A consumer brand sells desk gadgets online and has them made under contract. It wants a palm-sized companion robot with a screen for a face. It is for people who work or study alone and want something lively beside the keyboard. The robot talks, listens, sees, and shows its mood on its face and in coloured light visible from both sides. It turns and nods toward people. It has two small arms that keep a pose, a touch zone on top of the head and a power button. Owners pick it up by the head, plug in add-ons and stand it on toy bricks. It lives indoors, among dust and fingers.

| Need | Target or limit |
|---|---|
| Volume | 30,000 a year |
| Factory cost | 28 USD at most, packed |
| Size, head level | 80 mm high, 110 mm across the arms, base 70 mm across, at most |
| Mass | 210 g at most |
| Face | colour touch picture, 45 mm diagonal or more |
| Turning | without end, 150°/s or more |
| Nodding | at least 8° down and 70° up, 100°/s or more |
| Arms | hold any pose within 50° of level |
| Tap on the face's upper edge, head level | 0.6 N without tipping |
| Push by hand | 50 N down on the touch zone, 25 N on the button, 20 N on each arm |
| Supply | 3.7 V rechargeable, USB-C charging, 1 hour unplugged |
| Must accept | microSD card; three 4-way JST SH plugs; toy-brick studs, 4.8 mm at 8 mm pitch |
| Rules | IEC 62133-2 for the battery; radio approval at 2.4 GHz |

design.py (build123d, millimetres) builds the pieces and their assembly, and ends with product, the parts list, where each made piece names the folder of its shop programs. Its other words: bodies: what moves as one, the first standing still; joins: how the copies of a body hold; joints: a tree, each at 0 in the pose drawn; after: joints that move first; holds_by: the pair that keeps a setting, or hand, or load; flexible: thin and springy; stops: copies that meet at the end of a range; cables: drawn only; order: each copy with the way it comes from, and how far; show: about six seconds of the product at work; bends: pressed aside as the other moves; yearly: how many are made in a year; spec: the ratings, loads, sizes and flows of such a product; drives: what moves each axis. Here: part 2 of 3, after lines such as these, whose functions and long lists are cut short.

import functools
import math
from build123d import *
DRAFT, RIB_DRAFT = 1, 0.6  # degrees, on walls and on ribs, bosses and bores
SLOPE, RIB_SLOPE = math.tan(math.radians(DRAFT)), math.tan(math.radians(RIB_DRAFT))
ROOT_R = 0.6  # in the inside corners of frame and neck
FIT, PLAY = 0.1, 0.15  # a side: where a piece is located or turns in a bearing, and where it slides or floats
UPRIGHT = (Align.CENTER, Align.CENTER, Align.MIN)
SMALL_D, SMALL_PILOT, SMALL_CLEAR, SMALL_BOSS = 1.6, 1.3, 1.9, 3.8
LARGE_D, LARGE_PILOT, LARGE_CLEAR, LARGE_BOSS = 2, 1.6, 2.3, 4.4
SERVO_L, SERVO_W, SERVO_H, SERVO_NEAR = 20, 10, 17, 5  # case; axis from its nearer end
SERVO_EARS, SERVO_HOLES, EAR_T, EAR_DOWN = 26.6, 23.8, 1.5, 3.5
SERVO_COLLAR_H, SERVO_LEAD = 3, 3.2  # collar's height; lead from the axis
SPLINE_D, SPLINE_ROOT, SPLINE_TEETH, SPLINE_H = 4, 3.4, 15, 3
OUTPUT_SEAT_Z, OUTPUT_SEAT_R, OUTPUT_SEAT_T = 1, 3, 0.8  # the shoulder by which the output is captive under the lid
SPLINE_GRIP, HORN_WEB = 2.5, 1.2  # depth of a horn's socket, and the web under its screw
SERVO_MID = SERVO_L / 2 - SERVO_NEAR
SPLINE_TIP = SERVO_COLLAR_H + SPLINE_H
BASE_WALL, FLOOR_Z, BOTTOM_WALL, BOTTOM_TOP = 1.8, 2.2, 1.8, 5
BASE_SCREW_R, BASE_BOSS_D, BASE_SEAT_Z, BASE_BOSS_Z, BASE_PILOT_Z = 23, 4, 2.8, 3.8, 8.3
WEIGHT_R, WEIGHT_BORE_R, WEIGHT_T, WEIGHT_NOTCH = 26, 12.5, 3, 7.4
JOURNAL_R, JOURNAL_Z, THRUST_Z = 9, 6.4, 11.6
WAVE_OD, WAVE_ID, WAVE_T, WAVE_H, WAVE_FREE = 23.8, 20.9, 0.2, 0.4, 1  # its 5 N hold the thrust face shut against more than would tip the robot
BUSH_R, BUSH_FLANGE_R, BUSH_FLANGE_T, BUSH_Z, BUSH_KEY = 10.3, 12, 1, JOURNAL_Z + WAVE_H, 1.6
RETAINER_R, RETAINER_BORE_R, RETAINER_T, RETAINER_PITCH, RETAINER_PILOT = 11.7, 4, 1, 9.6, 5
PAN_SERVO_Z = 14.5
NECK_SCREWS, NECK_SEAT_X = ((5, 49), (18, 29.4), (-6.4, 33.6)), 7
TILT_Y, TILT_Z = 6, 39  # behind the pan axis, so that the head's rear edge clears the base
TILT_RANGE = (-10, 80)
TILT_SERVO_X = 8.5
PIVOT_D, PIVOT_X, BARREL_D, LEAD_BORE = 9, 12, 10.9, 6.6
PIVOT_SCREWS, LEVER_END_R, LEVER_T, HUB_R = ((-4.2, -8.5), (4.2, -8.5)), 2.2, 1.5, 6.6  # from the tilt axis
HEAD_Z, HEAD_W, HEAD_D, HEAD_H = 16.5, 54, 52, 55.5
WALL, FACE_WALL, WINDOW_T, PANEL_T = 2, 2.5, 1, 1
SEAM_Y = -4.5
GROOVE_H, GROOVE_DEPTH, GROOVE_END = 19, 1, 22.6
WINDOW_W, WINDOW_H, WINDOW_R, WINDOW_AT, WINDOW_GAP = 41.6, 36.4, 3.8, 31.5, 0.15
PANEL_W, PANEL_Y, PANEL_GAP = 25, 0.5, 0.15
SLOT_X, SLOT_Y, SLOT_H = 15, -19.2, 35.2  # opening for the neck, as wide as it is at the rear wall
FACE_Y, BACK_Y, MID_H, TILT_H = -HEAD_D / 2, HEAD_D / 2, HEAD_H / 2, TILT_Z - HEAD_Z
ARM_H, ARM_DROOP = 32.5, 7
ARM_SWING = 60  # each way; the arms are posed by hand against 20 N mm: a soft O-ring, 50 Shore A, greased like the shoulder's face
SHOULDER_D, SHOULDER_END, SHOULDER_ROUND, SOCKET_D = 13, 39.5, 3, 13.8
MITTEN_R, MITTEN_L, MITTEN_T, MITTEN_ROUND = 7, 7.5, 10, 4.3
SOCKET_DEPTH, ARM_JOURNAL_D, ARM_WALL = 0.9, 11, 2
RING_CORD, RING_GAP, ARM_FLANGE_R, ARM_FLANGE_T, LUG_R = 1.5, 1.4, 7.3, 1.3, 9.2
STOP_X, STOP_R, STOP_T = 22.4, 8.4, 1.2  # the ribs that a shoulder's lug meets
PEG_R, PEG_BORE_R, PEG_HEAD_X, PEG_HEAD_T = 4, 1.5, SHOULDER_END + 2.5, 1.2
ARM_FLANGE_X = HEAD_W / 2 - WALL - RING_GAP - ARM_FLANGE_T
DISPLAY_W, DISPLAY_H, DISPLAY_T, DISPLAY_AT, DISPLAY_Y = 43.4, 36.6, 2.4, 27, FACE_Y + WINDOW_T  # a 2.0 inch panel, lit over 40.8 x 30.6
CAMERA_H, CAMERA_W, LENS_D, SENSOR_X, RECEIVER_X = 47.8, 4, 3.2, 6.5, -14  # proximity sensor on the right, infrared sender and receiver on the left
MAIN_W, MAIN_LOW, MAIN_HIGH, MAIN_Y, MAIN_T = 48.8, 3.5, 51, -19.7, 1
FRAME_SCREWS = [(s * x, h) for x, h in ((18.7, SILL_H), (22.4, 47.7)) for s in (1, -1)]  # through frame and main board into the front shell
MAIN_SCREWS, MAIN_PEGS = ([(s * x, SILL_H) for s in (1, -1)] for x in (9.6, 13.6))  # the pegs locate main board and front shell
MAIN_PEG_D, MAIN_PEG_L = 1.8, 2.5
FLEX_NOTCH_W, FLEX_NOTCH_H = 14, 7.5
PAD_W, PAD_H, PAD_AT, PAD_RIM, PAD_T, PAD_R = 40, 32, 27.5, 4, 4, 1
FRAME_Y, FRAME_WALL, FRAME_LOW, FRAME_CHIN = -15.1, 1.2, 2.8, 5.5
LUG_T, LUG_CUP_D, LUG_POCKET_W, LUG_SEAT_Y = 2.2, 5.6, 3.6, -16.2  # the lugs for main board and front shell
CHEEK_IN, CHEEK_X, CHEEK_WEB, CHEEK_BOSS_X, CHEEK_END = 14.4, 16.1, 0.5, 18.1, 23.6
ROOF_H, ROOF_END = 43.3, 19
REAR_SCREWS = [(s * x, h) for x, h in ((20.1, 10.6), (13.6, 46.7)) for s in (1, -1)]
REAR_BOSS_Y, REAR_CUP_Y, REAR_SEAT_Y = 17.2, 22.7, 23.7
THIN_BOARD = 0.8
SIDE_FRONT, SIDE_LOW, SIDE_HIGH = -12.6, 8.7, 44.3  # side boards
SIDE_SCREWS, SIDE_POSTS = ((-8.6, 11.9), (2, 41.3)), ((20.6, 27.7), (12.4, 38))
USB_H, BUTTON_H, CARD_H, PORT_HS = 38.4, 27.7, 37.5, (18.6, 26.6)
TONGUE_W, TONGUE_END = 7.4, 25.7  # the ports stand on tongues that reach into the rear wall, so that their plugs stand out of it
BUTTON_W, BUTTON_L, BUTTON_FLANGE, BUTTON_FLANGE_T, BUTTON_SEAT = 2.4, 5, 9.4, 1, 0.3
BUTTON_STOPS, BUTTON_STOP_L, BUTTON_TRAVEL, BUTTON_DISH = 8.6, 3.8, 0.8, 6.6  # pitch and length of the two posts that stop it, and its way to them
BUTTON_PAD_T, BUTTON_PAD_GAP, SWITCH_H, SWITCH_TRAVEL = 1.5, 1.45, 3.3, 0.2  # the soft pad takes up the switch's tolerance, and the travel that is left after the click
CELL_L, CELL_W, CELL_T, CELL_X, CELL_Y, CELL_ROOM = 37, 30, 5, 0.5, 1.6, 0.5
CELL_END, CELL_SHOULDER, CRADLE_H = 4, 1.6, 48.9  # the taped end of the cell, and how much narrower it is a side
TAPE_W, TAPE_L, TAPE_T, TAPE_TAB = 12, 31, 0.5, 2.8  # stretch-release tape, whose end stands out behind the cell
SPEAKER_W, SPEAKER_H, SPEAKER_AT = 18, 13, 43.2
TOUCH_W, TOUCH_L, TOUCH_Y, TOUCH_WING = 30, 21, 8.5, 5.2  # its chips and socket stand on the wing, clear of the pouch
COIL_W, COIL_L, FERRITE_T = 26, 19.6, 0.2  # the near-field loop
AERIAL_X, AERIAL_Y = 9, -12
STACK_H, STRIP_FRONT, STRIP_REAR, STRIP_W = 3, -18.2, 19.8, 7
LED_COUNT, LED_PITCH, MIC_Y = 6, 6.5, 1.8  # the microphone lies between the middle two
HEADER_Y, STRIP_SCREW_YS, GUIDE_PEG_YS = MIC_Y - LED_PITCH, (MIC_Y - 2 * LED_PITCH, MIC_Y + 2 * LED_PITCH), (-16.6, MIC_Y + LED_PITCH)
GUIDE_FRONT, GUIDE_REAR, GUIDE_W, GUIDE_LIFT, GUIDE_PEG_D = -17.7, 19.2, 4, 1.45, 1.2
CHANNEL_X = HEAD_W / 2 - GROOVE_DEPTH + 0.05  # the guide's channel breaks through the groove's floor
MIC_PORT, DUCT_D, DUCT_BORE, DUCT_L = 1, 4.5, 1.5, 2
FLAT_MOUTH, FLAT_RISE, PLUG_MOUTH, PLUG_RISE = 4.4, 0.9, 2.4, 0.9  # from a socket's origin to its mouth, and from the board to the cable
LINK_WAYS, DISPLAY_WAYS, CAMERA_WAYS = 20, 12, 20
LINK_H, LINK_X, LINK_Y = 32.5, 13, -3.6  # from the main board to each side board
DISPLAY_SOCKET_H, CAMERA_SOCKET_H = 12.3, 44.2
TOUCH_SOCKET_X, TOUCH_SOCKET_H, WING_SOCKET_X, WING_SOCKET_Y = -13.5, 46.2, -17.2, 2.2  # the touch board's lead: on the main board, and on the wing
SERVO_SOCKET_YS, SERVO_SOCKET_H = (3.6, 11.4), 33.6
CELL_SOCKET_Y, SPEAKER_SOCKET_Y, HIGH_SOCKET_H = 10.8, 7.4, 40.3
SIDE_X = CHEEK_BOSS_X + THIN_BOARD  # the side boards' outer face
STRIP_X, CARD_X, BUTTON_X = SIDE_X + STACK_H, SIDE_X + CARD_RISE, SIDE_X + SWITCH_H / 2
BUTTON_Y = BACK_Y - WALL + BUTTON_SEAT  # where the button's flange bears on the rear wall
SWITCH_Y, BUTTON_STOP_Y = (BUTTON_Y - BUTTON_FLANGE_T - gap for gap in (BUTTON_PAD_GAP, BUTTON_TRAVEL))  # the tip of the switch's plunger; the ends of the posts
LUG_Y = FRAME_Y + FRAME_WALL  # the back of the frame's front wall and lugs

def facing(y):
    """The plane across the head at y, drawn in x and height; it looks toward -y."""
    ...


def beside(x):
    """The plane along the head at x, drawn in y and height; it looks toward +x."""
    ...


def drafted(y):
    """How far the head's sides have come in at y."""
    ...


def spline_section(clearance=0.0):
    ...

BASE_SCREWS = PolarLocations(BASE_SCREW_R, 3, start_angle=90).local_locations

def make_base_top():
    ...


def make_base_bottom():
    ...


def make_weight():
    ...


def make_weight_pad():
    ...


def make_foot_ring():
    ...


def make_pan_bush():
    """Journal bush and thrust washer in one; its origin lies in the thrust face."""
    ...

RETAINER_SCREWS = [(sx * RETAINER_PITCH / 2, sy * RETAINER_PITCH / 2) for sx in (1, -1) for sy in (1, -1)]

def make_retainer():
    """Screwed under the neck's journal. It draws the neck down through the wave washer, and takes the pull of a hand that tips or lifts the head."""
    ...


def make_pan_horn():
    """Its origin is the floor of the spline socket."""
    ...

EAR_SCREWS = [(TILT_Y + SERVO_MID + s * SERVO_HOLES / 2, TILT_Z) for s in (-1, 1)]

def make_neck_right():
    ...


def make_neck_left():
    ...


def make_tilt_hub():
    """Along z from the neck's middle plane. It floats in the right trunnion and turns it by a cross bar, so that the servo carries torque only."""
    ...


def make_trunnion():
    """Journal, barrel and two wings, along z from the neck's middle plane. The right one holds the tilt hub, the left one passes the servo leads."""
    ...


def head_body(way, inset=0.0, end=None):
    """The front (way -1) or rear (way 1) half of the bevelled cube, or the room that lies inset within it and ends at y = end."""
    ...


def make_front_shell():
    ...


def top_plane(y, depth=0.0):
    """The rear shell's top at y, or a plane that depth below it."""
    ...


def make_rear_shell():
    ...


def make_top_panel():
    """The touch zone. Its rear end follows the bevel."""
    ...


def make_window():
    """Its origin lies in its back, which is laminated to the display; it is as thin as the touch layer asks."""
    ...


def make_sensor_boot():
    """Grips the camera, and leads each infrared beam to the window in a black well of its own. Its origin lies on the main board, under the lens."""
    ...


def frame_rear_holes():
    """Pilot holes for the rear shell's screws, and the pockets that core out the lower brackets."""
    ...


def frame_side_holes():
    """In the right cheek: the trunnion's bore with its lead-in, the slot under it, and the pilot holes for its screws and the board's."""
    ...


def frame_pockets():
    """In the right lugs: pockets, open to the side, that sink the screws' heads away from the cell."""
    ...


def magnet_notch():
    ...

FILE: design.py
def frame_cradle():
    """Flat walls before and behind the cell, with rounded roots, and two stops at its shoulders. It stands on a skin that sinks into the roof."""
    front, rear, side = CELL_Y - CELL_W / 2 - CELL_ROOM, CELL_Y + CELL_W / 2 + CELL_ROOM, CHEEK_X - 0.3
    stop, top, sunk = CELL_X - CELL_L / 2 + CELL_END - CELL_ROOM, ROOF_H + FRAME_WALL, 0.3
    roof = Plane((0, FRAME_Y, top), x_dir=(1, 0, 0), z_dir=(0, -RIB_SLOPE, 1))
    with BuildPart() as cradle:
        with BuildSketch(Plane.XY.offset(top - sunk)):
            with Locations((0, front)):
                Rectangle(2 * CHEEK_X, FRAME_WALL, align=(Align.CENTER, Align.MAX))
            with Locations((0, rear)):
                Rectangle(2 * side, FRAME_WALL, align=(Align.CENTER, Align.MIN))
                Rectangle(TAPE_W + 1, 2 * FRAME_WALL, mode=Mode.SUBTRACT)
        extrude(amount=CRADLE_H - top + sunk, taper=RIB_DRAFT)
        with BuildSketch(roof):
            Rectangle(2 * CHEEK_X, ROOF_END - FRAME_Y - FIT / 2, align=(Align.CENTER, Align.MIN))
        extrude(amount=-sunk)
        roots = [e for e in cradle.edges(Select.NEW) if abs(roof.to_local_coords(e.center()).Z) < 0.01 and e.length > LARGE_BOSS and e.center().Y > front - FIT]
        fillet(roots, ROOT_R)
        with BuildSketch(Plane.XY.offset(top - sunk)):
            with Locations((stop, CELL_Y)), GridLocations(1, rear - front - CELL_SHOULDER + sunk, 1, 2):  # the stops run into the walls
                Rectangle(side + stop, CELL_SHOULDER + sunk, align=(Align.MAX, Align.CENTER))
        extrude(amount=CRADLE_H - top + sunk, taper=RIB_DRAFT)
    return cradle.part


def button_stops():
    """Two posts on the left cheek that reach through the power board; they take a hard push off the switch."""
    with BuildPart() as stops:
        with BuildSketch(beside(-CHEEK_X)):
            with Locations((BUTTON_STOP_Y, BUTTON_H)), GridLocations(1, BUTTON_STOPS, 1, 2):
                Rectangle(2 * BUTTON_STOP_L, FRAME_WALL + 0.2)
        extrude(amount=CHEEK_X - BUTTON_X - BUTTON_W / 4, taper=RIB_DRAFT)
        split(bisect_by=facing(BUTTON_STOP_Y))
    return stops.part


def make_frame():
    """A hood over the neck that carries the tilt bearings, the boards, the cell and both shells."""
    top = ROOF_H + FRAME_WALL
    (low_x, low_h), (high_x, high_h) = REAR_SCREWS[::2]
    (x0, h0), (x1, h1) = FRAME_SCREWS[::2]
    rise = (REAR_CUP_Y - FRAME_Y) * RIB_SLOPE
    with BuildPart() as frame:
        with BuildSketch(Plane.YZ):
            Polygon((FRAME_Y, FRAME_LOW), (CHEEK_END - 3.6, FRAME_LOW + rise), (CHEEK_END, FRAME_LOW + 3.6), (CHEEK_END, SLOT_H), (REAR_CUP_Y, SLOT_H + 1.6),
                    (REAR_CUP_Y, top + rise), (FRAME_Y, top), align=None)
        extrude(amount=CHEEK_X, dir=(1, 0, 0))
        with BuildPart(mode=Mode.SUBTRACT) as room:  # for the neck
            with BuildSketch(facing(LUG_Y)):
                RectangleRounded(2 * CHEEK_IN, 2 * ROOF_H, 2 * ROOT_R)
            extrude(amount=-HEAD_D, taper=-RIB_DRAFT)
            fillet(room.faces().sort_by(Axis.Y)[0].edges(), ROOT_R)
        with Locations((0, FRAME_Y, 0)):
            Box(2 * CHEEK_IN, 3 * FRAME_WALL, 2 * FRAME_CHIN, mode=Mode.SUBTRACT)
        add(magnet_notch(), mode=Mode.SUBTRACT)
        with BuildSketch(facing(LUG_Y)):  # lugs, cups and stand-offs for the main board
            SlotCenterPoint(((x0 + MAIN_SCREWS[0][0]) / 2, h0), (x0, h0), LARGE_BOSS)
            Polygon((CHEEK_X - 0.15, top - 5), (CHEEK_X, top - 5), (x1 + 1.4, h1 - 1.4), (x1, CRADLE_H), (CHEEK_X - 0.15, CRADLE_H), align=None)
        extrude(amount=LUG_T, taper=RIB_DRAFT)
        fillet([e for e in frame.edges().filter_by(Axis.Z) if math.hypot(e.center().X - CHEEK_X, e.center().Y - LUG_Y) < 0.01], ROOT_R)
        with BuildPart():
            with BuildSketch(facing(LUG_Y)):
                with Locations((x0, h0), (x1, h1)):
                    Circle(LUG_CUP_D / 2)
            extrude(amount=LUG_Y - LUG_SEAT_Y + FRAME_WALL, taper=DRAFT)
            add(head_body(-1, WALL + 0.2), mode=Mode.INTERSECT)
        with BuildSketch(facing(FRAME_Y)):
            with Locations((x0, h0), (x1, h1), MAIN_SCREWS[0]):
                Circle(LARGE_BOSS / 2 - 0.2)
        extrude(amount=FRAME_Y - MAIN_Y - MAIN_T, taper=DRAFT)
        with Locations(facing(FRAME_Y)), Locations(MAIN_PEGS[0]):
            Cone(MAIN_PEG_D / 2 + 0.05, MAIN_PEG_D / 2 - 0.03, FRAME_Y - MAIN_Y + MAIN_PEG_L, align=UPRIGHT)
        chamfer(frame.faces().sort_by(Axis.Y)[0].edges(), 0.3)
        with BuildSketch(facing(LUG_Y)):
            with Locations((x0, h0), (x1, h1)):
                Circle(SMALL_CLEAR / 2 - 0.05)
            with Locations(MAIN_SCREWS[0]):
                Circle(SMALL_PILOT / 2 - 0.05)
        extrude(amount=LUG_Y - MAIN_Y, taper=-DRAFT, mode=Mode.SUBTRACT)
        add(frame_pockets(), mode=Mode.SUBTRACT)
        with BuildSketch(beside(CHEEK_X)):  # a web that brings a push on the head down to the trunnion
            with Locations((TILT_Y, TILT_H)):
                RectangleRounded(2 * HUB_R + 2, ROOF_H - TILT_H + 0.6, 1, align=(Align.CENTER, Align.MIN))
        extrude(amount=CHEEK_WEB)
        with BuildSketch(beside(CHEEK_X)):  # the trunnion's seat; bosses for a side board, and posts behind its sockets
            with Locations((TILT_Y, TILT_H)):
                Circle(HUB_R)
                for y, h in PIVOT_SCREWS:
                    SlotCenterPoint((y, 0.75 * h), (y, h), SMALL_BOSS)
            with Locations(*SIDE_SCREWS):
                Circle(SMALL_BOSS / 2)
            with Locations(*SIDE_POSTS):
                Circle(FRAME_WALL * 3 / 4)
        extrude(amount=CHEEK_BOSS_X - CHEEK_X)
        add(frame_side_holes(), mode=Mode.SUBTRACT)
        with Locations(beside(CHEEK_X)), Locations(*[(y, GROOVE_H) for y in STRIP_SCREW_YS]):  # posts for a light strip; they locate the side board too
            Cone(SMALL_BOSS / 2 - 0.05, SMALL_BOSS / 2 - 0.15, STRIP_X - CHEEK_X, align=UPRIGHT)
            Cylinder(SMALL_PILOT / 2, STRIP_X - CHEEK_X, align=UPRIGHT, mode=Mode.SUBTRACT)
        with BuildSketch(facing(REAR_CUP_Y)):  # bracket and boss for the rear shell's screws
            with Locations((low_x, low_h)):
                Circle(LARGE_BOSS / 2)
                Trapezoid(LARGE_BOSS + 0.15, low_x - CHEEK_X + 0.3, 89, rotation=-90, align=(Align.CENTER, Align.MAX))
            with Locations((high_x, high_h)):
                Circle(LARGE_BOSS / 2)
                Rectangle(LARGE_BOSS, high_h - top + 0.3, align=(Align.CENTER, Align.MAX))
        extrude(amount=REAR_CUP_Y - REAR_BOSS_Y, taper=RIB_DRAFT)
        mirror(about=Plane.YZ)
        add(frame_cradle())
        add(button_stops())
        add(frame_rear_holes(), mode=Mode.SUBTRACT)
    return frame.part


def make_button():
    """Its origin lies where the flange bears on the rear wall."""
    with BuildPart() as button:
        with BuildSketch():
            RectangleRounded(BUTTON_W, BUTTON_L, 0.8)
        extrude(amount=BACK_Y - BUTTON_Y, taper=DRAFT)
        fillet(button.faces().sort_by(Axis.Z)[-1].edges(), 0.4)
        with BuildSketch():
            Rectangle(BUTTON_W, BUTTON_FLANGE)
        extrude(amount=-BUTTON_FLANGE_T)
    return button.part


def make_light_guide():
    """An opal bar behind the groove. Its origin lies in the strip's face, and its own face follows the shells' draft."""
    face = CHANNEL_X - FIT - STRIP_X - THIN_BOARD
    with BuildPart() as guide:
        with BuildSketch(Plane.XZ):
            Polygon((GUIDE_FRONT, GUIDE_LIFT), (GUIDE_REAR, GUIDE_LIFT), *[(y, face - drafted(y)) for y in (GUIDE_REAR, SEAM_Y, GUIDE_FRONT)], align=None)
        extrude(amount=GUIDE_W / 2, both=True)
        with Locations(*[(y, 0) for y in GUIDE_PEG_YS]):  # feet, whose pegs are pressed into the strip
            Cylinder(1, GUIDE_LIFT, align=UPRIGHT)
            Cylinder(GUIDE_PEG_D / 2 + 0.03, THIN_BOARD, align=(Align.CENTER, Align.CENTER, Align.MAX))
        chamfer(guide.edges().group_by(Axis.Z)[0], 0.2)
        with Locations((MIC_Y, 0)):
            Hole(MIC_PORT / 2, 2 * face)
    return guide.part


def make_mic_duct():
    """Squeezed between strip and guide, round the way of the sound."""
    with BuildPart() as duct:
        Cylinder(DUCT_D / 2, DUCT_L, align=UPRIGHT)
        Hole(DUCT_BORE / 2)
    return duct.part


def cut_pad(w, h, t):
    with BuildPart() as pad:
        with BuildSketch():
            RectangleRounded(w, h, PAD_R)
        extrude(amount=t)
    return pad.part


def make_display_pad():
    with BuildPart() as pad:
        with BuildSketch():
            RectangleRounded(PAD_W, PAD_H, PAD_R)
            RectangleRounded(PAD_W - 2 * PAD_RIM, PAD_H - 2 * PAD_RIM, PAD_R, mode=Mode.SUBTRACT)
        extrude(amount=PAD_T)
    return pad.part


def make_cell_tape():
    return cut_pad(TAPE_W, TAPE_L, TAPE_T)


def make_button_pad():
    return cut_pad(BUTTON_W, BUTTON_L, BUTTON_PAD_T)


# ---------------------------------------------------------------- arms

def shoulder_core():
    """The hollow of a shoulder, stepped to keep its wall even."""
    journal, wide = ARM_JOURNAL_D / 2 - 1.3, SHOULDER_END - ARM_WALL
    with BuildPart() as core:
        with BuildSketch() as section:
            Polygon((ARM_FLANGE_X, 0), (ARM_FLANGE_X, journal), (wide, journal - 0.2), (wide, PEG_BORE_R), (PEG_HEAD_X, PEG_BORE_R - 0.05), (PEG_HEAD_X, 0), align=None)
            fillet(section.vertices().sort_by_distance((wide, journal))[0], 1.2)
        revolve(axis=Axis.X)
    return core.part


def make_shoulder():
    """Along x, measured from the head's middle plane."""
    flange, face = ARM_FLANGE_X + ARM_FLANGE_T, HEAD_W / 2 - SOCKET_DEPTH
    with BuildPart() as shoulder:
        with BuildSketch() as section:
            Polygon((ARM_FLANGE_X, 0), (ARM_FLANGE_X, ARM_FLANGE_R), (flange - 0.03, ARM_FLANGE_R), (flange, ARM_JOURNAL_D / 2), (face, ARM_JOURNAL_D / 2), (face + 0.02, SHOULDER_D / 2),
                    (SHOULDER_END - 0.05, SHOULDER_D / 2), (SHOULDER_END, 0), align=None)
            fillet(section.vertices().sort_by_distance((SHOULDER_END, SHOULDER_D / 2))[0], SHOULDER_ROUND)
            with Locations((PEG_HEAD_X, 0)):  # the head that locks the mitten on
                Trapezoid(PEG_HEAD_T, PEG_R + 0.05, 89, align=Align.MIN)
        revolve(axis=Axis.X)
        with BuildSketch(beside(SHOULDER_END - 0.5)):  # square peg
            RegularPolygon(PEG_R, 4)
        extrude(amount=PEG_HEAD_X - SHOULDER_END + 1)
        with BuildSketch(beside(ARM_FLANGE_X)):  # stop lug
            Polygon((0, 0), *[Vector(2 * LUG_R, 0).rotate(Axis.Z, s * (90 - ARM_SWING)) for s in (-1, 1)], align=None)
            Circle(LUG_R, mode=Mode.INTERSECT)
        extrude(amount=ARM_FLANGE_T - 0.03)
        add(shoulder_core(), mode=Mode.SUBTRACT)
    return shoulder.part


@functools.cache
def mitten_body(inset=0.0):
    """The whole mitten, or the room in it. Its origin lies on the arm's axis, in the face toward the shoulder."""
    with BuildPart() as body:
        with BuildSketch(beside(inset)):
            with Locations((-MITTEN_L / 2, 0)):
                SlotCenterToCenter(MITTEN_L, 2 * (MITTEN_R - inset))
        extrude(amount=MITTEN_T - 2 * inset)
        fillet(body.edges().group_by(Axis.X)[0] + body.edges().group_by(Axis.X)[-1], MITTEN_ROUND - inset)
    return body.part


def peg_notch():
    with BuildPart() as notch:
        with BuildSketch(beside(-1)):
            RegularPolygon(PEG_R + FIT, 4)
        extrude(amount=ARM_WALL + 2)
    return notch.part


def mitten_step(inset, height):
    """The step that locates the halves on each other."""
    with BuildPart() as step:
        with BuildSketch():
            with Locations((MITTEN_T / 2, -MITTEN_L / 2)):
                RectangleRounded(MITTEN_T - 2 * inset, MITTEN_L + 2 * (MITTEN_R - inset), MITTEN_ROUND - inset)
        extrude(amount=height)
    return step.part


def make_mitten_cap():
    with BuildPart() as cap:
        add(mitten_body())
        split(bisect_by=Plane.XY)
        add(mitten_body(ARM_WALL), mode=Mode.SUBTRACT)
        add(mitten_step(ARM_WALL / 2, 0.9), mode=Mode.SUBTRACT)
        add(peg_notch(), mode=Mode.SUBTRACT)
    return cap.part


def make_mitten_cup():
    with BuildPart() as lip:
        add(mitten_step(ARM_WALL / 2 + 0.05, 0.8))
        add(mitten_step(ARM_WALL, 0.8), mode=Mode.SUBTRACT)
        Box(2 * ARM_WALL + 3, 2 * PEG_R + 1, 2, mode=Mode.SUBTRACT)
    with BuildPart() as cup:
        add(mitten_body())
        split(bisect_by=Plane.XY, keep=Keep.BOTTOM)
        add(mitten_body(ARM_WALL), mode=Mode.SUBTRACT)
        add(lip.part)
        add(peg_notch(), mode=Mode.SUBTRACT)
    return cup.part


# ---------------------------------------------------------------- bare circuit boards

def make_main_board():
    """Seen from behind; its origin lies level with the head's underside."""
    with BuildPart() as board:
        with BuildSketch() as outline:
            with Locations((0, (MAIN_LOW + MAIN_HIGH) / 2)):
                Rectangle(MAIN_W, MAIN_HIGH - MAIN_LOW)
            chamfer(outline.vertices().group_by(Axis.Y)[0], 2.8)
            chamfer(outline.vertices().group_by(Axis.Y)[-1], 2)
            RectangleRounded(FLEX_NOTCH_W, 2 * FLEX_NOTCH_H, 1, mode=Mode.SUBTRACT)
            with Locations((0, ARM_H)), GridLocations(2 * (STOP_X + 1.5), 1, 2, 1):  # room for the ribs that stop the arms
                RectangleRounded(4, 2 * LUG_R + 2, 1, mode=Mode.SUBTRACT)
            with Locations(*FRAME_SCREWS, *MAIN_SCREWS, *MAIN_PEGS):
                Circle(SMALL_CLEAR / 2, mode=Mode.SUBTRACT)
        extrude(amount=MAIN_T)
    return board.part


def side_board(way, ports, slots=()):
    """An arch round the tilt bearing, drawn in y (times way) and height, with a tongue under its ports and slots for the button's stops."""
    low, high = ports[0] - TONGUE_W / 2, ports[-1] + TONGUE_W / 2
    rim = ((SIDE_FRONT, SIDE_LOW), (TILT_Y, SIDE_LOW), (TILT_Y, low), (TONGUE_END, low), (TONGUE_END, high), (CHEEK_END, high), (CHEEK_END, SIDE_HIGH), (SIDE_FRONT, SIDE_HIGH))
    with BuildPart() as board:
        with BuildSketch() as outline:
            Polygon(*[(way * y, h) for y, h in rim][::way], align=None)
            with Locations((way * TILT_Y, SIDE_LOW - 2)):
                RectangleRounded(2 * HUB_R + 0.8, 2 * (TILT_H + HUB_R + 0.4 - SIDE_LOW + 2), HUB_R - 1, mode=Mode.SUBTRACT)
            for y in STRIP_SCREW_YS:
                SlotCenterPoint((way * (y - 2), GROOVE_H), (way * y, GROOVE_H), SMALL_BOSS + 2 * FIT, mode=Mode.SUBTRACT)
            for h in slots:
                with Locations((way * BUTTON_STOP_Y, h)):
                    RectangleRounded(2 * BUTTON_STOP_L + 0.6, 2 * (slots[0] - high), 0.5, mode=Mode.SUBTRACT)
            if not slots:
                fillet(outline.vertices().sort_by_distance((way * CHEEK_END, high))[0], 0.5)
            with Locations(*[(way * y, h) for y, h in SIDE_SCREWS]):
                Circle(SMALL_CLEAR / 2, mode=Mode.SUBTRACT)
        extrude(amount=THIN_BOARD, dir=(0, 0, 1))
    return board.part


def make_power_board():
    return side_board(-1, PORT_HS[:1], (BUTTON_H - BUTTON_STOPS / 2, BUTTON_H + BUTTON_STOPS / 2))


def make_port_board():
    return side_board(1, PORT_HS)


def make_light_strip():
    with BuildPart() as strip:
        with BuildSketch():
            with Locations(((STRIP_FRONT + STRIP_REAR) / 2, 0)):
                RectangleRounded(STRIP_REAR - STRIP_FRONT, STRIP_W, 0.6)
            with Locations(*[(y, 0) for y in STRIP_SCREW_YS]):
                Circle(SMALL_CLEAR / 2, mode=Mode.SUBTRACT)
            with Locations(*[(y, 0) for y in GUIDE_PEG_YS]):
                Circle(GUIDE_PEG_D / 2, mode=Mode.SUBTRACT)
        extrude(amount=THIN_BOARD)
    return strip.part


def make_touch_board():
    """Seen from below; its origin lies under the middle of the top panel."""
    with BuildPart() as board:
        with BuildSketch():
            with Locations((TOUCH_WING / 2, 0)):
                RectangleRounded(TOUCH_W + TOUCH_WING, TOUCH_L, 1)
        extrude(amount=THIN_BOARD)
    return board.part


# ---------------------------------------------------------------- bought parts

def make_servo_case():
    with BuildPart() as case:
        with BuildSketch():
            with Locations((-SERVO_MID, 0)):
                RectangleRounded(SERVO_L, SERVO_W, 0.6)
        extrude(amount=-SERVO_H)
        with BuildSketch(Plane.XY.offset(-2), Plane.XY.offset(3 - SERVO_H)):  # seams between lid, middle and floor
            with Locations((-SERVO_MID, 0)):
                Rectangle(SERVO_L + 1, SERVO_W + 1)
                RectangleRounded(SERVO_L - 0.5, SERVO_W - 0.5, 0.4, mode=Mode.SUBTRACT)
        extrude(amount=0.25, mode=Mode.SUBTRACT)
        with BuildSketch(Plane.XY.offset(-EAR_DOWN)):
            with Locations((-SERVO_MID, 0)):
                RectangleRounded(SERVO_EARS, SERVO_W, 3)
                with GridLocations(SERVO_HOLES, 1, 2, 1):
                    Circle(SMALL_CLEAR / 2 - 0.05, mode=Mode.SUBTRACT)
        extrude(amount=-EAR_T)
        with BuildSketch():
            Circle(SERVO_W / 2 - 0.2)
            with Locations((-SERVO_NEAR, 0)):
                Circle(2.2)
        extrude(amount=SERVO_COLLAR_H)
        with Locations((0, 0, SERVO_COLLAR_H)):
            Hole(SPLINE_D / 2 + 0.05, SERVO_COLLAR_H - OUTPUT_SEAT_Z)
        with Locations((0, 0, OUTPUT_SEAT_Z - 0.05)):
            Cylinder(OUTPUT_SEAT_R + 0.1, OUTPUT_SEAT_T + 0.1, align=UPRIGHT, mode=Mode.SUBTRACT)
        with Locations((SERVO_LEAD, 0, -SERVO_H)):  # where the lead comes out
            Box(1.4, 4, 2, mode=Mode.SUBTRACT)
    return case.part


def make_servo_output():
    with BuildPart() as output:
        with Locations((0, 0, OUTPUT_SEAT_Z)):
            Cylinder(OUTPUT_SEAT_R, OUTPUT_SEAT_T, align=UPRIGHT)
            Cylinder(SPLINE_D / 2, SERVO_COLLAR_H - OUTPUT_SEAT_Z + 0.3, align=UPRIGHT)
        extrude(Plane.XY.offset(SPLINE_TIP) * spline_section(), amount=0.3 - SPLINE_H)
        with Locations((0, 0, SPLINE_TIP)):
            Hole(1, 4.5)
    return output.part


def make_display():
    """Its face lies on z = 0."""
    with BuildPart() as display:
        with BuildSketch():
            RectangleRounded(DISPLAY_W, DISPLAY_H, 0.5)
        extrude(amount=-DISPLAY_T)
        with Locations((0, -DISPLAY_H / 2, -DISPLAY_T)):  # where the flex leaves
            Box(FLEX_NOTCH_W - 2, 3, 1.2, mode=Mode.SUBTRACT)
    return display.part


def make_camera():
    with BuildPart() as camera:
        Box(CAMERA_W, CAMERA_W, 2, align=UPRIGHT)
        Cylinder(LENS_D / 2, 4.4, align=UPRIGHT)
        with Locations((0, 0, 4)):
            Cone(0.5, 1.1, 0.4, align=UPRIGHT, mode=Mode.SUBTRACT)
    return camera.part


def make_cell():
    """The taped protection board and the leads are at -x."""
    with BuildPart() as cell:
        with Locations((CELL_END / 2, 0, 0)):
            Box(CELL_L - CELL_END, CELL_W, CELL_T, align=UPRIGHT)
        fillet(cell.edges().filter_by(Axis.X), 1.5)
        with Locations(((CELL_END - CELL_L) / 2, 0, 0.5)):
            Box(CELL_END, CELL_W - 2 * CELL_SHOULDER, CELL_T - 1, align=UPRIGHT)
    return cell.part


def make_speaker():
    """Its adhesive gasket lies on z = 0, and the sound goes to +z."""
    with BuildPart() as speaker:
        with BuildSketch():
            RectangleRounded(SPEAKER_W, SPEAKER_H, 1)
        extrude(amount=-2)
        with BuildSketch():
            RectangleRounded(SPEAKER_W - 7, SPEAKER_H - 6, 1)
        extrude(amount=-3.8)
        with BuildSketch():
            RectangleRounded(SPEAKER_W - 3, SPEAKER_H - 3, 2)
        extrude(amount=-0.8, mode=Mode.SUBTRACT)
    return speaker.part


def make_aerial():
    with BuildPart() as aerial:
        Box(20, 8, 0.3, align=UPRIGHT)
    return aerial.part


def make_ferrite_sheet():
    with BuildPart() as sheet:
        Box(COIL_W + 1, COIL_L + 1, FERRITE_T, align=UPRIGHT)
    return sheet.part


def make_strip_header():
    """The plug of a Hirose DF12 board-to-board pair, 2 x 5 ways at 0.5 mm."""
    with BuildPart() as header:
        Box(4.7, 3.8, 0.8, align=UPRIGHT)
        Box(3.2, 1.8, STACK_H - 0.7, align=UPRIGHT)
        with GridLocations(0.5, 1, 5, 1):
            Box(0.2, 4.6, 0.15, align=UPRIGHT)
    return header.part


def make_strip_socket():
    """The socket of that pair."""
    with BuildPart() as socket:
        Box(4.6, 3.6, STACK_H - 0.8, align=UPRIGHT)
        with GridLocations(0.5, 1, 5, 1):
            Box(0.2, 4.6, 0.15, align=UPRIGHT)
        with Locations((0, 0, 0.6)):
            Box(3.3, 1.9, STACK_H, align=UPRIGHT, mode=Mode.SUBTRACT)
    return socket.part


def make_switch_body():
    """A side-push tactile switch; it is pressed from +z, and its board lies at +x."""
    with BuildPart() as body:
        with Locations((0, 0, -2.1)):
            Box(SWITCH_H, 4.5, 2.6)
        Hole(1.05, 1.6 + SWITCH_TRAVEL)
    return body.part


def make_switch_plunger():
    with BuildPart() as plunger:
        Cylinder(1, 1.6, align=(Align.CENTER, Align.CENTER, Align.MAX))
    return plunger.part


def make_o_ring():
    with BuildPart() as ring:
        Torus((ARM_JOURNAL_D + RING_CORD) / 2, RING_CORD / 2)
    return ring.part


def make_wave_washer():
    """Three waves, at its working height."""
    wave, turns = (WAVE_H - WAVE_T) / 2, [math.radians(10 * k) for k in range(36)]
    rims = [Edge.make_spline([(d / 2 * math.cos(a), d / 2 * math.sin(a), wave + wave * math.cos(3 * a)) for a in turns], periodic=True) for d in (WAVE_ID, WAVE_OD)]
    with BuildPart() as washer:
        extrude(Face.make_surface_from_curves(*rims), amount=WAVE_T, dir=(0, 0, 1))
    return washer.part


@functools.cache
def make_screw(d, length, pointed=True):
    """A cross-recessed pan head screw: thread-forming if pointed, else ISO 7045."""
    head_r, head_h, tip, tip_r = (0.95 * d, 0.83 * d, 0.8 * d, 0.09 * d) if pointed else (d, 0.8 * d, 0.12 * d, 0.38 * d)
    with BuildPart() as screw:
        with BuildSketch(Plane.XZ) as section:
            Polygon((0, -length), (tip_r, -length), (d / 2, tip - length), (d / 2, 0), (head_r, 0), (head_r, head_h), (0, head_h), align=None)
            fillet(section.vertices().sort_by_distance((head_r, head_h))[0], 0.35 * d)
        revolve(axis=Axis.Z)
        with Locations((0, 0, head_h)), PolarLocations(0, 2, angular_range=180):
            Box(d, 0.25 * d, head_h, mode=Mode.SUBTRACT)
    return screw.part

# ---------------------------------------------------------------- places

def on(origin, z_dir, x_dir=None):
    return Plane(origin, x_dir=x_dir, z_dir=z_dir).location


HEAD = Pos(0, 0, HEAD_Z)
LEFT, RIGHT, FRONT, REAR, UP, DOWN = (-1, 0, 0), (1, 0, 0), (0, -1, 0), (0, 1, 0), (0, 0, 1), (0, 0, -1)
PAN_SERVO = on((0, 0, PAN_SERVO_Z), DOWN, FRONT)
TILT_SERVO = on((TILT_SERVO_X, TILT_Y, TILT_Z), RIGHT, FRONT)
ARMS = [HEAD * Pos(0, SEAM_Y, ARM_H) * Rot(ARM_DROOP, 0, 0) * Rot(0, turn, 0) for turn in (0, 180)]
ROOF = HEAD * Pos(0, CELL_Y, ROOF_H + FRAME_WALL + (CELL_Y - FRAME_Y) * RIB_SLOPE) * Rot(RIB_DRAFT, 0, 0)
BUTTON, SWITCH = (HEAD * on((-BUTTON_X, y, BUTTON_H), REAR, RIGHT) for y in (BUTTON_Y, SWITCH_Y))
TRUNNIONS = [on((0, TILT_Y, TILT_Z), RIGHT, REAR), on((0, TILT_Y, TILT_Z), LEFT, FRONT)]
STRIPS = [HEAD * on((s * STRIP_X, 0, GROOVE_H), (s, 0, 0), REAR) for s in (1, -1)]
CAMERA = HEAD * on((0, MAIN_Y, CAMERA_H), FRONT, RIGHT)
TOUCH = HEAD * top_plane(TOUCH_Y, WALL).location * Rot(0, 180, 0)

if __name__ == "__main__":
    servo_case, servo_output, trunnion = make_servo_case(), make_servo_output(), make_trunnion()
    strip, header, socket, guide, duct = make_light_strip(), make_strip_header(), make_strip_socket(), make_light_guide(), make_mic_duct()
    shoulder, mitten_cap, mitten_cup, o_ring = make_shoulder(), make_mitten_cap(), make_mitten_cup(), make_o_ring()
    assembly = Compound(children=[
        Location() * make_base_top(),  # Base top-1
        Location() * make_base_bottom(),  # Base bottom-1
        Pos(0, 0, FLOOR_Z) * make_weight(),  # Weight-1
        Pos(0, 0, FLOOR_Z + WEIGHT_T) * make_weight_pad(),  # Weight pad-1
        Location() * make_foot_ring(),  # Foot ring-1
        Pos(0, 0, THRUST_Z) * make_pan_bush(),  # Pan bush-1
        Pos(0, 0, PAN_SERVO_Z - SPLINE_TIP) * make_pan_horn(),  # Pan horn-1
        Pos(0, 0, JOURNAL_Z) * make_wave_washer(),  # Wave washer-1
        Pos(0, 0, JOURNAL_Z - RETAINER_T) * make_retainer(),  # Retainer-1
        Location() * make_neck_right(),  # Neck right-1
        Location() * make_neck_left(),  # Neck left-1
        PAN_SERVO * servo_case,  # Pan servo-1
        PAN_SERVO * Rot(0, 0, -90) * servo_output,  # Pan servo output-1
        TILT_SERVO * servo_case,  # Tilt servo-1
        TILT_SERVO * Rot(0, 0, 180) * servo_output,  # Tilt servo output-1
        TRUNNIONS[0] * make_tilt_hub(),  # Tilt hub-1
        *[place * trunnion for place in TRUNNIONS],  # Trunnion
        HEAD * make_frame(),  # Frame-1
        HEAD * make_front_shell(),  # Front shell-1
        HEAD * make_rear_shell(),  # Rear shell-1
        HEAD * top_plane(PANEL_Y, PANEL_T).location * make_top_panel(),  # Top panel-1
        HEAD * on((0, DISPLAY_Y, WINDOW_AT), FRONT, RIGHT) * make_window(),  # Window-1
        HEAD * on((0, DISPLAY_Y, DISPLAY_AT), FRONT, RIGHT) * make_display(),  # Display-1
        HEAD * on((0, MAIN_Y, PAD_AT), FRONT, RIGHT) * make_display_pad(),  # Display pad-1
        HEAD * on((0, MAIN_Y, 0), REAR, LEFT) * make_main_board(),  # Main board-1
        CAMERA * make_camera(),  # Camera-1
        CAMERA * make_sensor_boot(),  # Sensor boot-1
        HEAD * on((-CHEEK_BOSS_X, 0, 0), LEFT, FRONT) * make_power_board(),  # Power board-1
        HEAD * on((CHEEK_BOSS_X, 0, 0), RIGHT, REAR) * make_port_board(),  # Port board-1
        TOUCH * make_touch_board(),  # Touch board-1
        TOUCH * Pos(0, 0, THIN_BOARD) * make_ferrite_sheet(),  # Ferrite sheet-1
        *[place * strip for place in STRIPS],  # Light strip
        *[place * Pos(HEADER_Y, 0, -STACK_H) * header for place in STRIPS],  # Strip header
        *[place * Pos(HEADER_Y, 0, 0) * Rot(180, 0, 0) * socket for place in STRIPS],  # Strip socket
        *[place * Pos(0, 0, THIN_BOARD) * guide for place in STRIPS],  # Light guide
        *[place * Pos(MIC_Y, 0, THIN_BOARD) * duct for place in STRIPS],  # Mic duct
        ROOF * Pos(0, (CELL_W - TAPE_L) / 2 + TAPE_TAB, 0) * make_cell_tape(),  # Cell tape-1
        ROOF * Pos(CELL_X, 0, TAPE_T) * make_cell(),  # Cell-1
        HEAD * on((0, BACK_Y - WALL, SPEAKER_AT), REAR, RIGHT) * make_speaker(),  # Speaker-1
        HEAD * on((AERIAL_X, AERIAL_Y, HEAD_H - WALL - drafted(AERIAL_Y)), (0, SLOPE, -1), RIGHT) * make_aerial(),  # Aerial-1
        BUTTON * make_button(),  # Button-1
        BUTTON * Pos(0, 0, -BUTTON_FLANGE_T - BUTTON_PAD_T) * make_button_pad(),  # Button pad-1
        SWITCH * make_switch_body(),  # Switch-1
        SWITCH * make_switch_plunger(),  # Switch plunger-1
        *[arm * shoulder for arm in ARMS],  # Shoulder
        *[arm * Pos(SHOULDER_END, 0, 0) * mitten_cap for arm in ARMS],  # Mitten cap
        *[arm * Pos(SHOULDER_END, 0, 0) * mitten_cup for arm in ARMS],  # Mitten cup
        *[arm * on((HEAD_W / 2 - WALL - RING_GAP / 2, 0, 0), RIGHT) * o_ring for arm in ARMS],  # Friction ring
        *[Pos(0, 0, BASE_SEAT_Z) * place * Rot(180, 0, 0) * make_screw(LARGE_D, 5) for place in BASE_SCREWS],  # Base screw
        *[on((x, y, JOURNAL_Z - RETAINER_T), DOWN) * make_screw(SMALL_D, 6) for x, y in RETAINER_SCREWS],  # Retainer screw
        *[servo * Pos(0, 0, SPLINE_TIP + HORN_WEB) * make_screw(2, 5, False) for servo in (PAN_SERVO, TILT_SERVO)],  # Horn screw
        *[on((TILT_SERVO_X - EAR_DOWN - EAR_T, y, z), LEFT) * make_screw(SMALL_D, 6) for y, z in EAR_SCREWS],  # Servo screw
        *[on((-NECK_SEAT_X, y, z), LEFT) * make_screw(LARGE_D, 12) for y, z in NECK_SCREWS],  # Neck screw
        *[place * Pos(*at, CHEEK_BOSS_X + LEVER_T) * make_screw(SMALL_D, 5) for place in TRUNNIONS for at in PIVOT_SCREWS],  # Pivot screw
        *[HEAD * on((s * SIDE_X, y, h), (s, 0, 0)) * make_screw(SMALL_D, 4) for s in (1, -1) for y, h in SIDE_SCREWS],  # Board screw
        *[place * Pos(y, 0, THIN_BOARD) * make_screw(SMALL_D, 4) for place in STRIPS for y in STRIP_SCREW_YS],  # Strip screw
        *[HEAD * on((x, MAIN_Y, h), FRONT) * make_screw(SMALL_D, 5) for x, h in MAIN_SCREWS],  # Main board screw
        *[HEAD * on((x, LUG_SEAT_Y, h), REAR) * make_screw(SMALL_D, 7) for x, h in FRAME_SCREWS],  # Frame screw
        *[HEAD * on((x, REAR_SEAT_Y, h), REAR) * make_screw(LARGE_D, 5) for x, h in REAR_SCREWS],  # Shell screw
    ])


def made(name, material, finish, **more):
    return {name: {"folder": name.lower().replace(" ", "_"), "material": material, "finish": finish, **more}}


def copies(name, count):
    return [f"{name}-{k + 1}" for k in range(count)]


def put(names, way=None, travel=15, **more):
    return {"put": names if isinstance(names, list) else [names], **({"from": list(way), "travel": travel} if way else {}), **more}


def run(body, *points):
    """Points of a cable on one body, each with its heading; those on the head are given from its underside."""
    return [(body, Vector(place) + Vector(0, 0, HEAD_Z * (body == "head")), way) for place, way in points]


def core(d, finish, points, shift=(0, 0, 0)):
    return {"d": d, "finish": finish, "through": [[body, [round(v, 2) for v in place + Vector(shift)], list(way)] for body, place, way in points]}


def lead(colours, points):
    """Up to five wires in a bundle."""
    corners = ((1, 1, 1), (-1, -1, 1), (1, -1, -1), (-1, 1, -1), (0, 0, 0))
    return [core(WIRE_D, f"{colour} plastic", points, Vector(corner) * WIRE_D / 2) for colour, corner in zip(colours, corners)]


def flat_cable(ways, thickness, finish, across, *points):
    """One ribbon, drawn as its conductors side by side along the direction across"""
    return [core(thickness, finish, run("head", *points), Vector(across) * FLAT_PITCH * (k - (ways - 1) / 2)) for k in range(ways)]


def servo_lead(inside, bore, socket_y):
    """It leaves the neck through the left trunnion, where it twists, and climbs to its socket."""
    y, h = TILT_Y + bore[0], TILT_H + bore[1]
    outside = ((-CHEEK_BOSS_X, y, h), LEFT), ((-SOCKET_X - 1, (2 * y + socket_y) / 3, h + 3.4), (0, (socket_y - y) / 8, 1)), ((-SOCKET_X, socket_y, SERVO_SOCKET_H - PLUG_MOUTH), UP)
    return lead(("brown", "red", "orange", "white"), run("neck", *inside) + run("head", *outside))


WIRE_D, FLAT_PITCH = 0.6, 0.5
FLAT_Y, SOCKET_X = MAIN_Y + MAIN_T + FLAT_RISE, SIDE_X + PLUG_RISE  # where cables lie over the main board and over a side board
CELL_H, CEILING = ROOF.position.Z - HEAD_Z + TAPE_T + CELL_T / 2, HEAD_H - WALL
SERVO_END, WING_H = TILT_SERVO_X - SERVO_H, CEILING - drafted(WING_SOCKET_Y) - THIN_BOARD - PLUG_RISE
FLEX, FLAT = "#c07818 plastic", "white plastic"
WHITE, GREY, SLATE, ACETAL = "#eeeef0 plastic", "#9c9ca0 plastic", "#3c4852 plastic", "#f4f1e6 plastic"
PAN_UNIT = "micro servo 9 g, 20 x 10 x 20, metal gears, turns on and on, magnetic angle feedback, 5 V 0.65 A, 0.18 N m"
TILT_UNIT = "micro servo 9 g, 20 x 10 x 20, metal gears, potentiometer feedback, 5 V 0.65 A, 0.18 N m"
SWITCH_UNIT = "tactile switch 4.5 x 3.4 x 3.3, side push, surface mount, 1.6 N"
HORN_THREAD = [{"male": False, "d": 2, "pitch": 0.4, "from": [0, 0, SPLINE_TIP], "to": [0, 0, SPLINE_TIP - 4.5]}]
SIDES = ((1, "right"), (2, "left"))
CELL_SLANT = 8  # degrees, as the cell is slid in

product = {
    "name": "Desk companion robot",
    "yearly": 30000,
    "pieces": {
        **made("Base top", "ABS", WHITE), **made("Base bottom", "ABS", SLATE), **made("Weight", "steel DC01", "zinc steel"), **made("Foot ring", "rubber EPDM", "dark grey rubber"),
        **made("Pan bush", "acetal (POM)", ACETAL), **made("Pan horn", "acetal (POM)", ACETAL), **made("Retainer", "steel DC01", "zinc steel"),
        **made("Neck right", "PC-ABS", GREY), **made("Neck left", "PC-ABS", GREY),
        **made("Tilt hub", "acetal (POM)", ACETAL), **made("Trunnion", "acetal (POM)", ACETAL), **made("Frame", "PC-ABS", GREY),
        **made("Front shell", "ABS", WHITE), **made("Rear shell", "ABS", WHITE), **made("Top panel", "ABS", WHITE), **made("Button", "ABS", WHITE),
        **made("Window", "acrylic", "#060608 plastic"),  # smoked: the eyes and mouth that the display draws shine through
        **made("Shoulder", "ABS", WHITE), **made("Mitten cap", "ABS", WHITE), **made("Mitten cup", "ABS", WHITE),
        **made("Display pad", "foam", "black foam"), **made("Cell tape", "foam", "black foam"), **made("Weight pad", "foam", "black foam"),
        **made("Mic duct", "foam", "black foam"), **made("Button pad", "rubber EPDM", "black rubber"), **made("Sensor boot", "rubber EPDM", "black rubber"),
        **made("Light guide", "PC", "#c8c8c4 plastic"),  # opal
        **made("Main board", "FR4", "green"), **made("Power board", "FR4", "green"), **made("Port board", "FR4", "green"), **made("Touch board", "FR4", "green"),
        **made("Light strip", "FR4", "white"),
        "Pan servo": {"bought": PAN_UNIT, "material": "pa6, glass-filled", "finish": "#1c3f9c plastic", "grams": 8.6},
        "Pan servo output": {"bought": PAN_UNIT, "material": "brass", "finish": "brass", "grams": 0.4, "threads": HORN_THREAD},
        "Tilt servo": {"bought": TILT_UNIT, "material": "pa6, glass-filled", "finish": "#1c3f9c plastic", "grams": 8.6},
        "Tilt servo output": {"bought": TILT_UNIT, "material": "brass", "finish": "brass", "grams": 0.4, "threads": HORN_THREAD},
        "Display": {"bought": "IPS display module 2.0 inch, 320 x 240, with touch layer and optical adhesive for a cover of 1 mm, 3.3 V 0.2 W", "material": "glass in a plastic frame", "finish": "black plastic", "grams": 9},
        "Camera": {"bought": "camera module 640 x 480 on flex, 4 x 4, 8-bit parallel, 2.8 V 0.07 W", "material": "plastic", "finish": "black plastic", "grams": 0.2},
        "Cell": {"bought": "lithium pouch cell 503035, 3.7 V, 0.55 Ah, high rate 6 C, with 4 A protection board, thermistor and 5-way plug", "material": "cell in aluminium foil", "finish": "aluminium", "grams": 11.5},
        "Speaker": {"bought": "small loudspeaker 18 x 13 x 3.8 with adhesive gasket, 8 ohm, 1 W", "material": "zinc steel", "finish": "zinc steel", "grams": 2},
        "Aerial": {"bought": "adhesive flex aerial 2.4 GHz, 20 x 8, with U.FL lead", "material": "polyimide", "finish": "black plastic", "grams": 0.4},
        "Ferrite sheet": {"bought": "adhesive ferrite sheet for 13.56 MHz, 27 x 20.6 x 0.2", "material": "ferrite on film", "finish": "dark grey plastic", "grams": 0.4},
        "Strip header": {"bought": "board-to-board plug DF12, 10 ways, 0.5 mm, 3 high, surface mount", "material": "gold-plated contacts in plastic", "finish": "ivory plastic", "grams": 0.04},
        "Strip socket": {"bought": "board-to-board socket DF12, 10 ways, 0.5 mm, 3 high, surface mount", "material": "gold-plated contacts in plastic", "finish": "ivory plastic", "grams": 0.04},
        "Switch": {"bought": SWITCH_UNIT, "material": "pa6", "finish": "black plastic", "grams": 0.08},
        "Switch plunger": {"bought": SWITCH_UNIT, "material": "pom", "finish": "grey plastic", "grams": 0.01},
        "Wave washer": {"bought": f"wave spring washer {WAVE_OD} x {WAVE_ID} x {WAVE_T}, three waves, {WAVE_FREE} high unloaded, 5 N at {WAVE_H}", "material": "spring steel",
                        "finish": "bright steel", "grams": 0.16, "flexible": True},  # greased, like the bush
        "Friction ring": {"bought": "ORING 11x1.5", "material": "silicone"},
        "Base screw": {"bought": "TAPPING 2x5"}, "Neck screw": {"bought": "TAPPING 2x12"}, "Shell screw": {"bought": "TAPPING 2x5"}, "Horn screw": {"bought": "ISO7045 M2x5"},
        "Retainer screw": {"bought": "TAPPING 1.6x6"}, "Servo screw": {"bought": "TAPPING 1.6x6"}, "Pivot screw": {"bought": "TAPPING 1.6x5"},
        "Board screw": {"bought": "TAPPING 1.6x4"}, "Strip screw": {"bought": "TAPPING 1.6x4"}, "Main board screw": {"bought": "TAPPING 1.6x5"}, "Frame screw": {"bought": "TAPPING 1.6x7"},
    },
    "bodies": {
        "base": ["Base top-1", "Base bottom-1", "Weight-1", "Weight pad-1", "Foot ring-1", "Pan bush-1", "Wave washer-1", "Pan horn-1", "Pan servo output-1", "Horn screw-1",
                 *copies("Base screw", 3)],
        "neck": ["Neck right-1", "Neck left-1", "Retainer-1", "Pan servo-1", "Tilt servo-1", *copies("Retainer screw", 4), *copies("Servo screw", 2), *copies("Neck screw", 3)],
        "head": ["Frame-1", "Tilt hub-1", "Tilt servo output-1", "Horn screw-2", "Front shell-1", "Rear shell-1", "Top panel-1", "Window-1", "Display-1", "Display pad-1",
                 "Main board-1", "Camera-1", "Sensor boot-1", "Power board-1", "Port board-1", "Touch board-1", "Ferrite sheet-1", "Cell tape-1", "Cell-1", "Speaker-1", "Aerial-1", "Switch-1",
                 *[copy for name in ("Trunnion", "Light strip", "Strip header", "Strip socket", "Light guide", "Mic duct", "Main board screw") for copy in copies(name, 2)],
                 *[copy for name in ("Pivot screw", "Board screw", "Strip screw", "Frame screw", "Shell screw") for copy in copies(name, 4)]],
        **{f"{side} arm": [f"{name}-{k}" for name in ("Shoulder", "Mitten cap", "Mitten cup", "Friction ring")] for k, side in SIDES},
        "button": ["Button-1", "Button pad-1"],
        "plunger": ["Switch plunger-1"],
    },
    "joins": [
        ["Pan bush-1", "Base top-1", "press"], ["Foot ring-1", "Base bottom-1", "glue"],
        ["Display-1", "Window-1", "glue"], ["Display-1", "Display pad-1", "glue"], ["Display pad-1", "Main board-1", "glue"],
        ["Camera-1", "Main board-1", "glue"], ["Sensor boot-1", "Main board-1", "glue"], ["Aerial-1", "Front shell-1", "glue"],
        ["Top panel-1", "Rear shell-1", "glue"], ["Touch board-1", "Rear shell-1", "glue"], ["Ferrite sheet-1", "Touch board-1", "glue"], ["Speaker-1", "Rear shell-1", "glue"],
        ["Cell tape-1", "Frame-1", "glue"], ["Cell-1", "Cell tape-1", "glue"],  # the tape lets go when its end is pulled
        ["Horn screw-1", "Pan servo output-1", "glue"], ["Horn screw-2", "Tilt servo output-1", "glue"],  # low-strength thread lock, which a driver undoes
        ["Weight pad-1", "Weight-1", "glue"], ["Button pad-1", "Button-1", "glue"], ["Switch-1", "Power board-1", "solder"],
        ["Strip header-1", "Port board-1", "solder"], ["Strip header-2", "Power board-1", "solder"],
        *[join for k, _ in SIDES for join in ([f"Light strip-{k}", f"Strip socket-{k}", "solder"], [f"Mic duct-{k}", f"Light strip-{k}", "glue"], [f"Light guide-{k}", f"Light strip-{k}", "press"],
                                              [f"Mitten cap-{k}", f"Mitten cup-{k}", "glue"], [f"Mitten cup-{k}", f"Shoulder-{k}", "glue"], [f"Mitten cap-{k}", f"Shoulder-{k}", "glue"])],
    ],
    "joints": [
        {"name": "pan", "type": "hinge", "on": "base", "moves": "neck", "at": [0, 0, (BUSH_Z + THRUST_Z) / 2], "axis": UP},
        {"name": "tilt", "type": "hinge", "on": "neck", "moves": "head", "at": [0, TILT_Y, TILT_Z], "axis": LEFT, "range": TILT_RANGE},
        *[{"name": f"{side} arm", "type": "hinge", "on": "head", "moves": f"{side} arm", "at": [(3 - 2 * k) * (HEAD_W - WALL) / 2, SEAM_Y, HEAD_Z + ARM_H], "axis": LEFT,
           "range": [ARM_DROOP - ARM_SWING, ARM_DROOP + ARM_SWING], "holds_by": [f"Friction ring-{k}", "Front shell-1"]} for k, side in SIDES],
        {"name": "button", "type": "slide", "on": "head", "moves": "button", "at": [-BUTTON_X, BACK_Y - WALL / 2, HEAD_Z + BUTTON_H], "axis": FRONT, "range": [0, BUTTON_TRAVEL],
         "after": {"click": SWITCH_TRAVEL}, "holds_by": ["Button pad-1", "Switch plunger-1"]},
        {"name": "click", "type": "slide", "on": "head", "moves": "plunger", "at": [-BUTTON_X, SWITCH_Y - 1, HEAD_Z + BUTTON_H], "axis": FRONT, "range": [0, SWITCH_TRAVEL],
         "holds_by": ["Switch plunger-1", "Switch-1"]},
    ],
    "bends": [["Button pad-1", "Switch plunger-1"]],
    "stops": [
        *[{"joint": f"{side} arm", "at": ARM_DROOP + s * ARM_SWING, "between": [f"Shoulder-{k}", "Front shell-1"]} for k, side in SIDES for s in (-1, 1)],
        {"joint": "button", "at": 0, "between": ["Button-1", "Rear shell-1"]},
        {"joint": "button", "at": BUTTON_TRAVEL, "between": ["Button-1", "Frame-1"]},
        {"joint": "click", "at": SWITCH_TRAVEL, "between": ["Switch plunger-1", "Switch-1"]},
    ],
    "drives": [
        {"joint": "pan", "by": ["Pan servo-1", "Pan servo output-1"], "rated": 0.06, "peak": 0.18, "speed": 180, "brake": False},
        {"joint": "tilt", "by": ["Tilt servo-1", "Tilt servo output-1"], "rated": 0.06, "peak": 0.18, "speed": 120, "brake": False},
    ],
    # Rails. VBUS: USB-C, 5 V, through a 2 A resettable fuse into the charger, which draws 0.5 A at most, or 1.5 A where the CC lines offer it.
    #   VBAT: the cell, 3.7 V, good for 3.3 A, through its 4 A protection and a 4 A fuse; charged at 275 mA with its thermistor watched.
    #   VSYS: the charger's output, 3.0 to 4.4 V; the cell makes up whatever USB doesn't give, at peaks through a diode too. 2.8 A at most: 1.5 for +5V, 0.9 for +3V3, 0.4 for the amplifier.
    #   +5V: step-up converter on the power board, limited to 1.5 A in, 0.9 A out, for servos and LEDs. Either servo gets its stall current; if both stall, this rail sags alone.
    #   +3V3: buck-boost converter on the power board, 0.8 A from any state of the cell; each add-on port behind a 0.1 A resettable fuse. +2V8: the camera's regulator, 0.3 A.
    #   V_KEEP: 3.3 V like the bus, or VSYS if that is lower, always on, a few microamperes, for the clock and the power board's small controller.
    # That controller reads the button, the cell's voltage, and the charger's plug and charge signals, and switches +3V3 and +5V: off after a warning to the processor, or on a low cell.
    # Each servo has its own driver, takes +5V and a pulse from that controller, and returns its angle to it. There are no brakes. The button itself pulls the enable of +5V low.
    # No cable crosses the pan joint; while the plug signal is on, or an add-on answers, pan is kept within a turn and tilt under 35 degrees.
    # Main board: processor, inertial unit, proximity and light sensor, infrared sender and receiver; display with touch layer and camera on their flexes; touch board and aerial on their leads.
    # Power board, by the left flat cable: USB with a TVS array on its data pair, cell, clock, both servos, button, port A, and on a header the left LEDs and microphone.
    # Port board, by the right flat cable: card, ports B and C, the speaker's amplifier, and on a header the right LEDs and microphone. The ports are for the owner's add-ons.
    "cables": [
        *servo_lead([((0, -SERVO_LEAD, PAN_SERVO_Z + SERVO_H - 0.7), UP), ((-1.6, -2.4, TILT_Z - 1.8), (-0.6, 0.2, 0.8)), ((SERVO_END + 1.6, -1.2, TILT_Z + 1.4), LEFT),
                     ((SERVO_END - 1.3, 2, TILT_Z + 1.4), REAR), ((-PIVOT_X - 0.6, TILT_Y - 0.8, TILT_Z + 1.2), LEFT)], (-0.8, 0.6), SERVO_SOCKET_YS[0]),
        *servo_lead([((SERVO_END + 0.7, TILT_Y - SERVO_LEAD, TILT_Z), LEFT), ((-PIVOT_X - 0.6, TILT_Y - 1.2, TILT_Z - 0.4), (-1, 0.5, 0))], (0.6, -0.4), SERVO_SOCKET_YS[1]),
        *lead(("red", "red", "black", "black", "yellow"), run(  # the cell, two wires to each pole
            "head", ((CELL_X - CELL_L / 2, 1, CELL_H), LEFT), ((-SOCKET_X - 0.8, 3.6, CELL_H - 0.6), (0, 1, -0.3)), ((-SOCKET_X - 0.5, CELL_SOCKET_Y - 2.6, CELL_H - 2), (0.1, 1, -0.2)),
            ((-SOCKET_X, CELL_SOCKET_Y, HIGH_SOCKET_H + PLUG_MOUTH), DOWN))),
        *lead(("red", "black"), run(  # the speaker, with a loop that lets the rear shell be drawn back to unplug it
            "head", ((SOCKET_X, SPEAKER_SOCKET_Y, HIGH_SOCKET_H + PLUG_MOUTH), UP), ((SOCKET_X + 1.4, 4.4, CELL_H - 2.4), FRONT), ((SOCKET_X + 1.8, -5, CELL_H - 2.4), FRONT),
            ((SOCKET_X + 1.8, -7.4, CELL_H), UP), ((SOCKET_X + 1.6, -5, CELL_H + 2.4), REAR), ((SOCKET_X + 1.2, 16, CELL_H + 2.4), REAR),
            ((CHEEK_X + 1, 19.6, CELL_H + 2.4), LEFT), ((11, 19.8, CELL_H + 2.2), (-1, 0.1, -0.15)), ((SPEAKER_W / 2 - 2, BACK_Y - WALL - 2.2, SPEAKER_AT + 4.4), (-0.4, 0.8, -0.5)))),
        *lead(("red", "black", "blue", "yellow"), run(  # the touch board, with a loop beside the cell for the same purpose
            "head", ((TOUCH_SOCKET_X, FLAT_Y, TOUCH_SOCKET_H + PLUG_MOUTH), UP), ((TOUCH_SOCKET_X - 2, -15.6, WING_H - 0.6), (-1, 1, 0)), ((-SOCKET_X - 0.6, -10.4, CELL_H + 2.6), (-0.6, 1, -0.3)),
            ((-SOCKET_X - 3.2, -2, CELL_H - 2), (0, 1, -0.3)), ((-SOCKET_X - 3.2, 13, CELL_H - 3), REAR), ((-SOCKET_X - 3.2, 15.4, CELL_H - 0.6), UP), ((-SOCKET_X - 2.8, 13, CELL_H + 1.8), FRONT),
            ((-SOCKET_X - 2.4, WING_SOCKET_Y + 3.2, CELL_H + 2.4), (0, -1, 0.2)), ((WING_SOCKET_X - PLUG_MOUTH, WING_SOCKET_Y, WING_H), RIGHT))),
        *[way for s in (-1, 1) for way in flat_cable(  # to the side boards: straight at both stiffened ends, and plugged before the front shell goes on
            LINK_WAYS, 0.3, FLAT, UP, ((s * (LINK_X + FLAT_MOUTH), FLAT_Y, LINK_H), (s, 0, 0)), ((s * (LINK_X + FLAT_MOUTH + 3.2), FLAT_Y, LINK_H), (s, 0, 0)),
            ((s * (SOCKET_X + 3.4), FLAT_Y + 2.6, LINK_H), REAR), ((s * SOCKET_X, LINK_Y - FLAT_MOUTH - 2.4, LINK_H), REAR), ((s * SOCKET_X, LINK_Y - FLAT_MOUTH, LINK_H), REAR))],
        *flat_cable(DISPLAY_WAYS, 0.2, FLEX, RIGHT, ((0, DISPLAY_Y + DISPLAY_T - 0.3, DISPLAY_AT - DISPLAY_H / 2 + 1.5), DOWN), ((0, MAIN_Y - 0.6, FLEX_NOTCH_H - 1.8), REAR),
                    ((0, FLAT_Y, DISPLAY_SOCKET_H - FLAT_MOUTH), UP)),
        *flat_cable(CAMERA_WAYS, 0.2, FLEX, RIGHT, ((0, MAIN_Y - 0.5, CAMERA_H + CAMERA_W / 2 + 0.2), UP), ((0, MAIN_Y + MAIN_T / 2, MAIN_HIGH + 1.2), REAR),
                    ((0, FLAT_Y, CAMERA_SOCKET_H + FLAT_MOUTH), DOWN)),
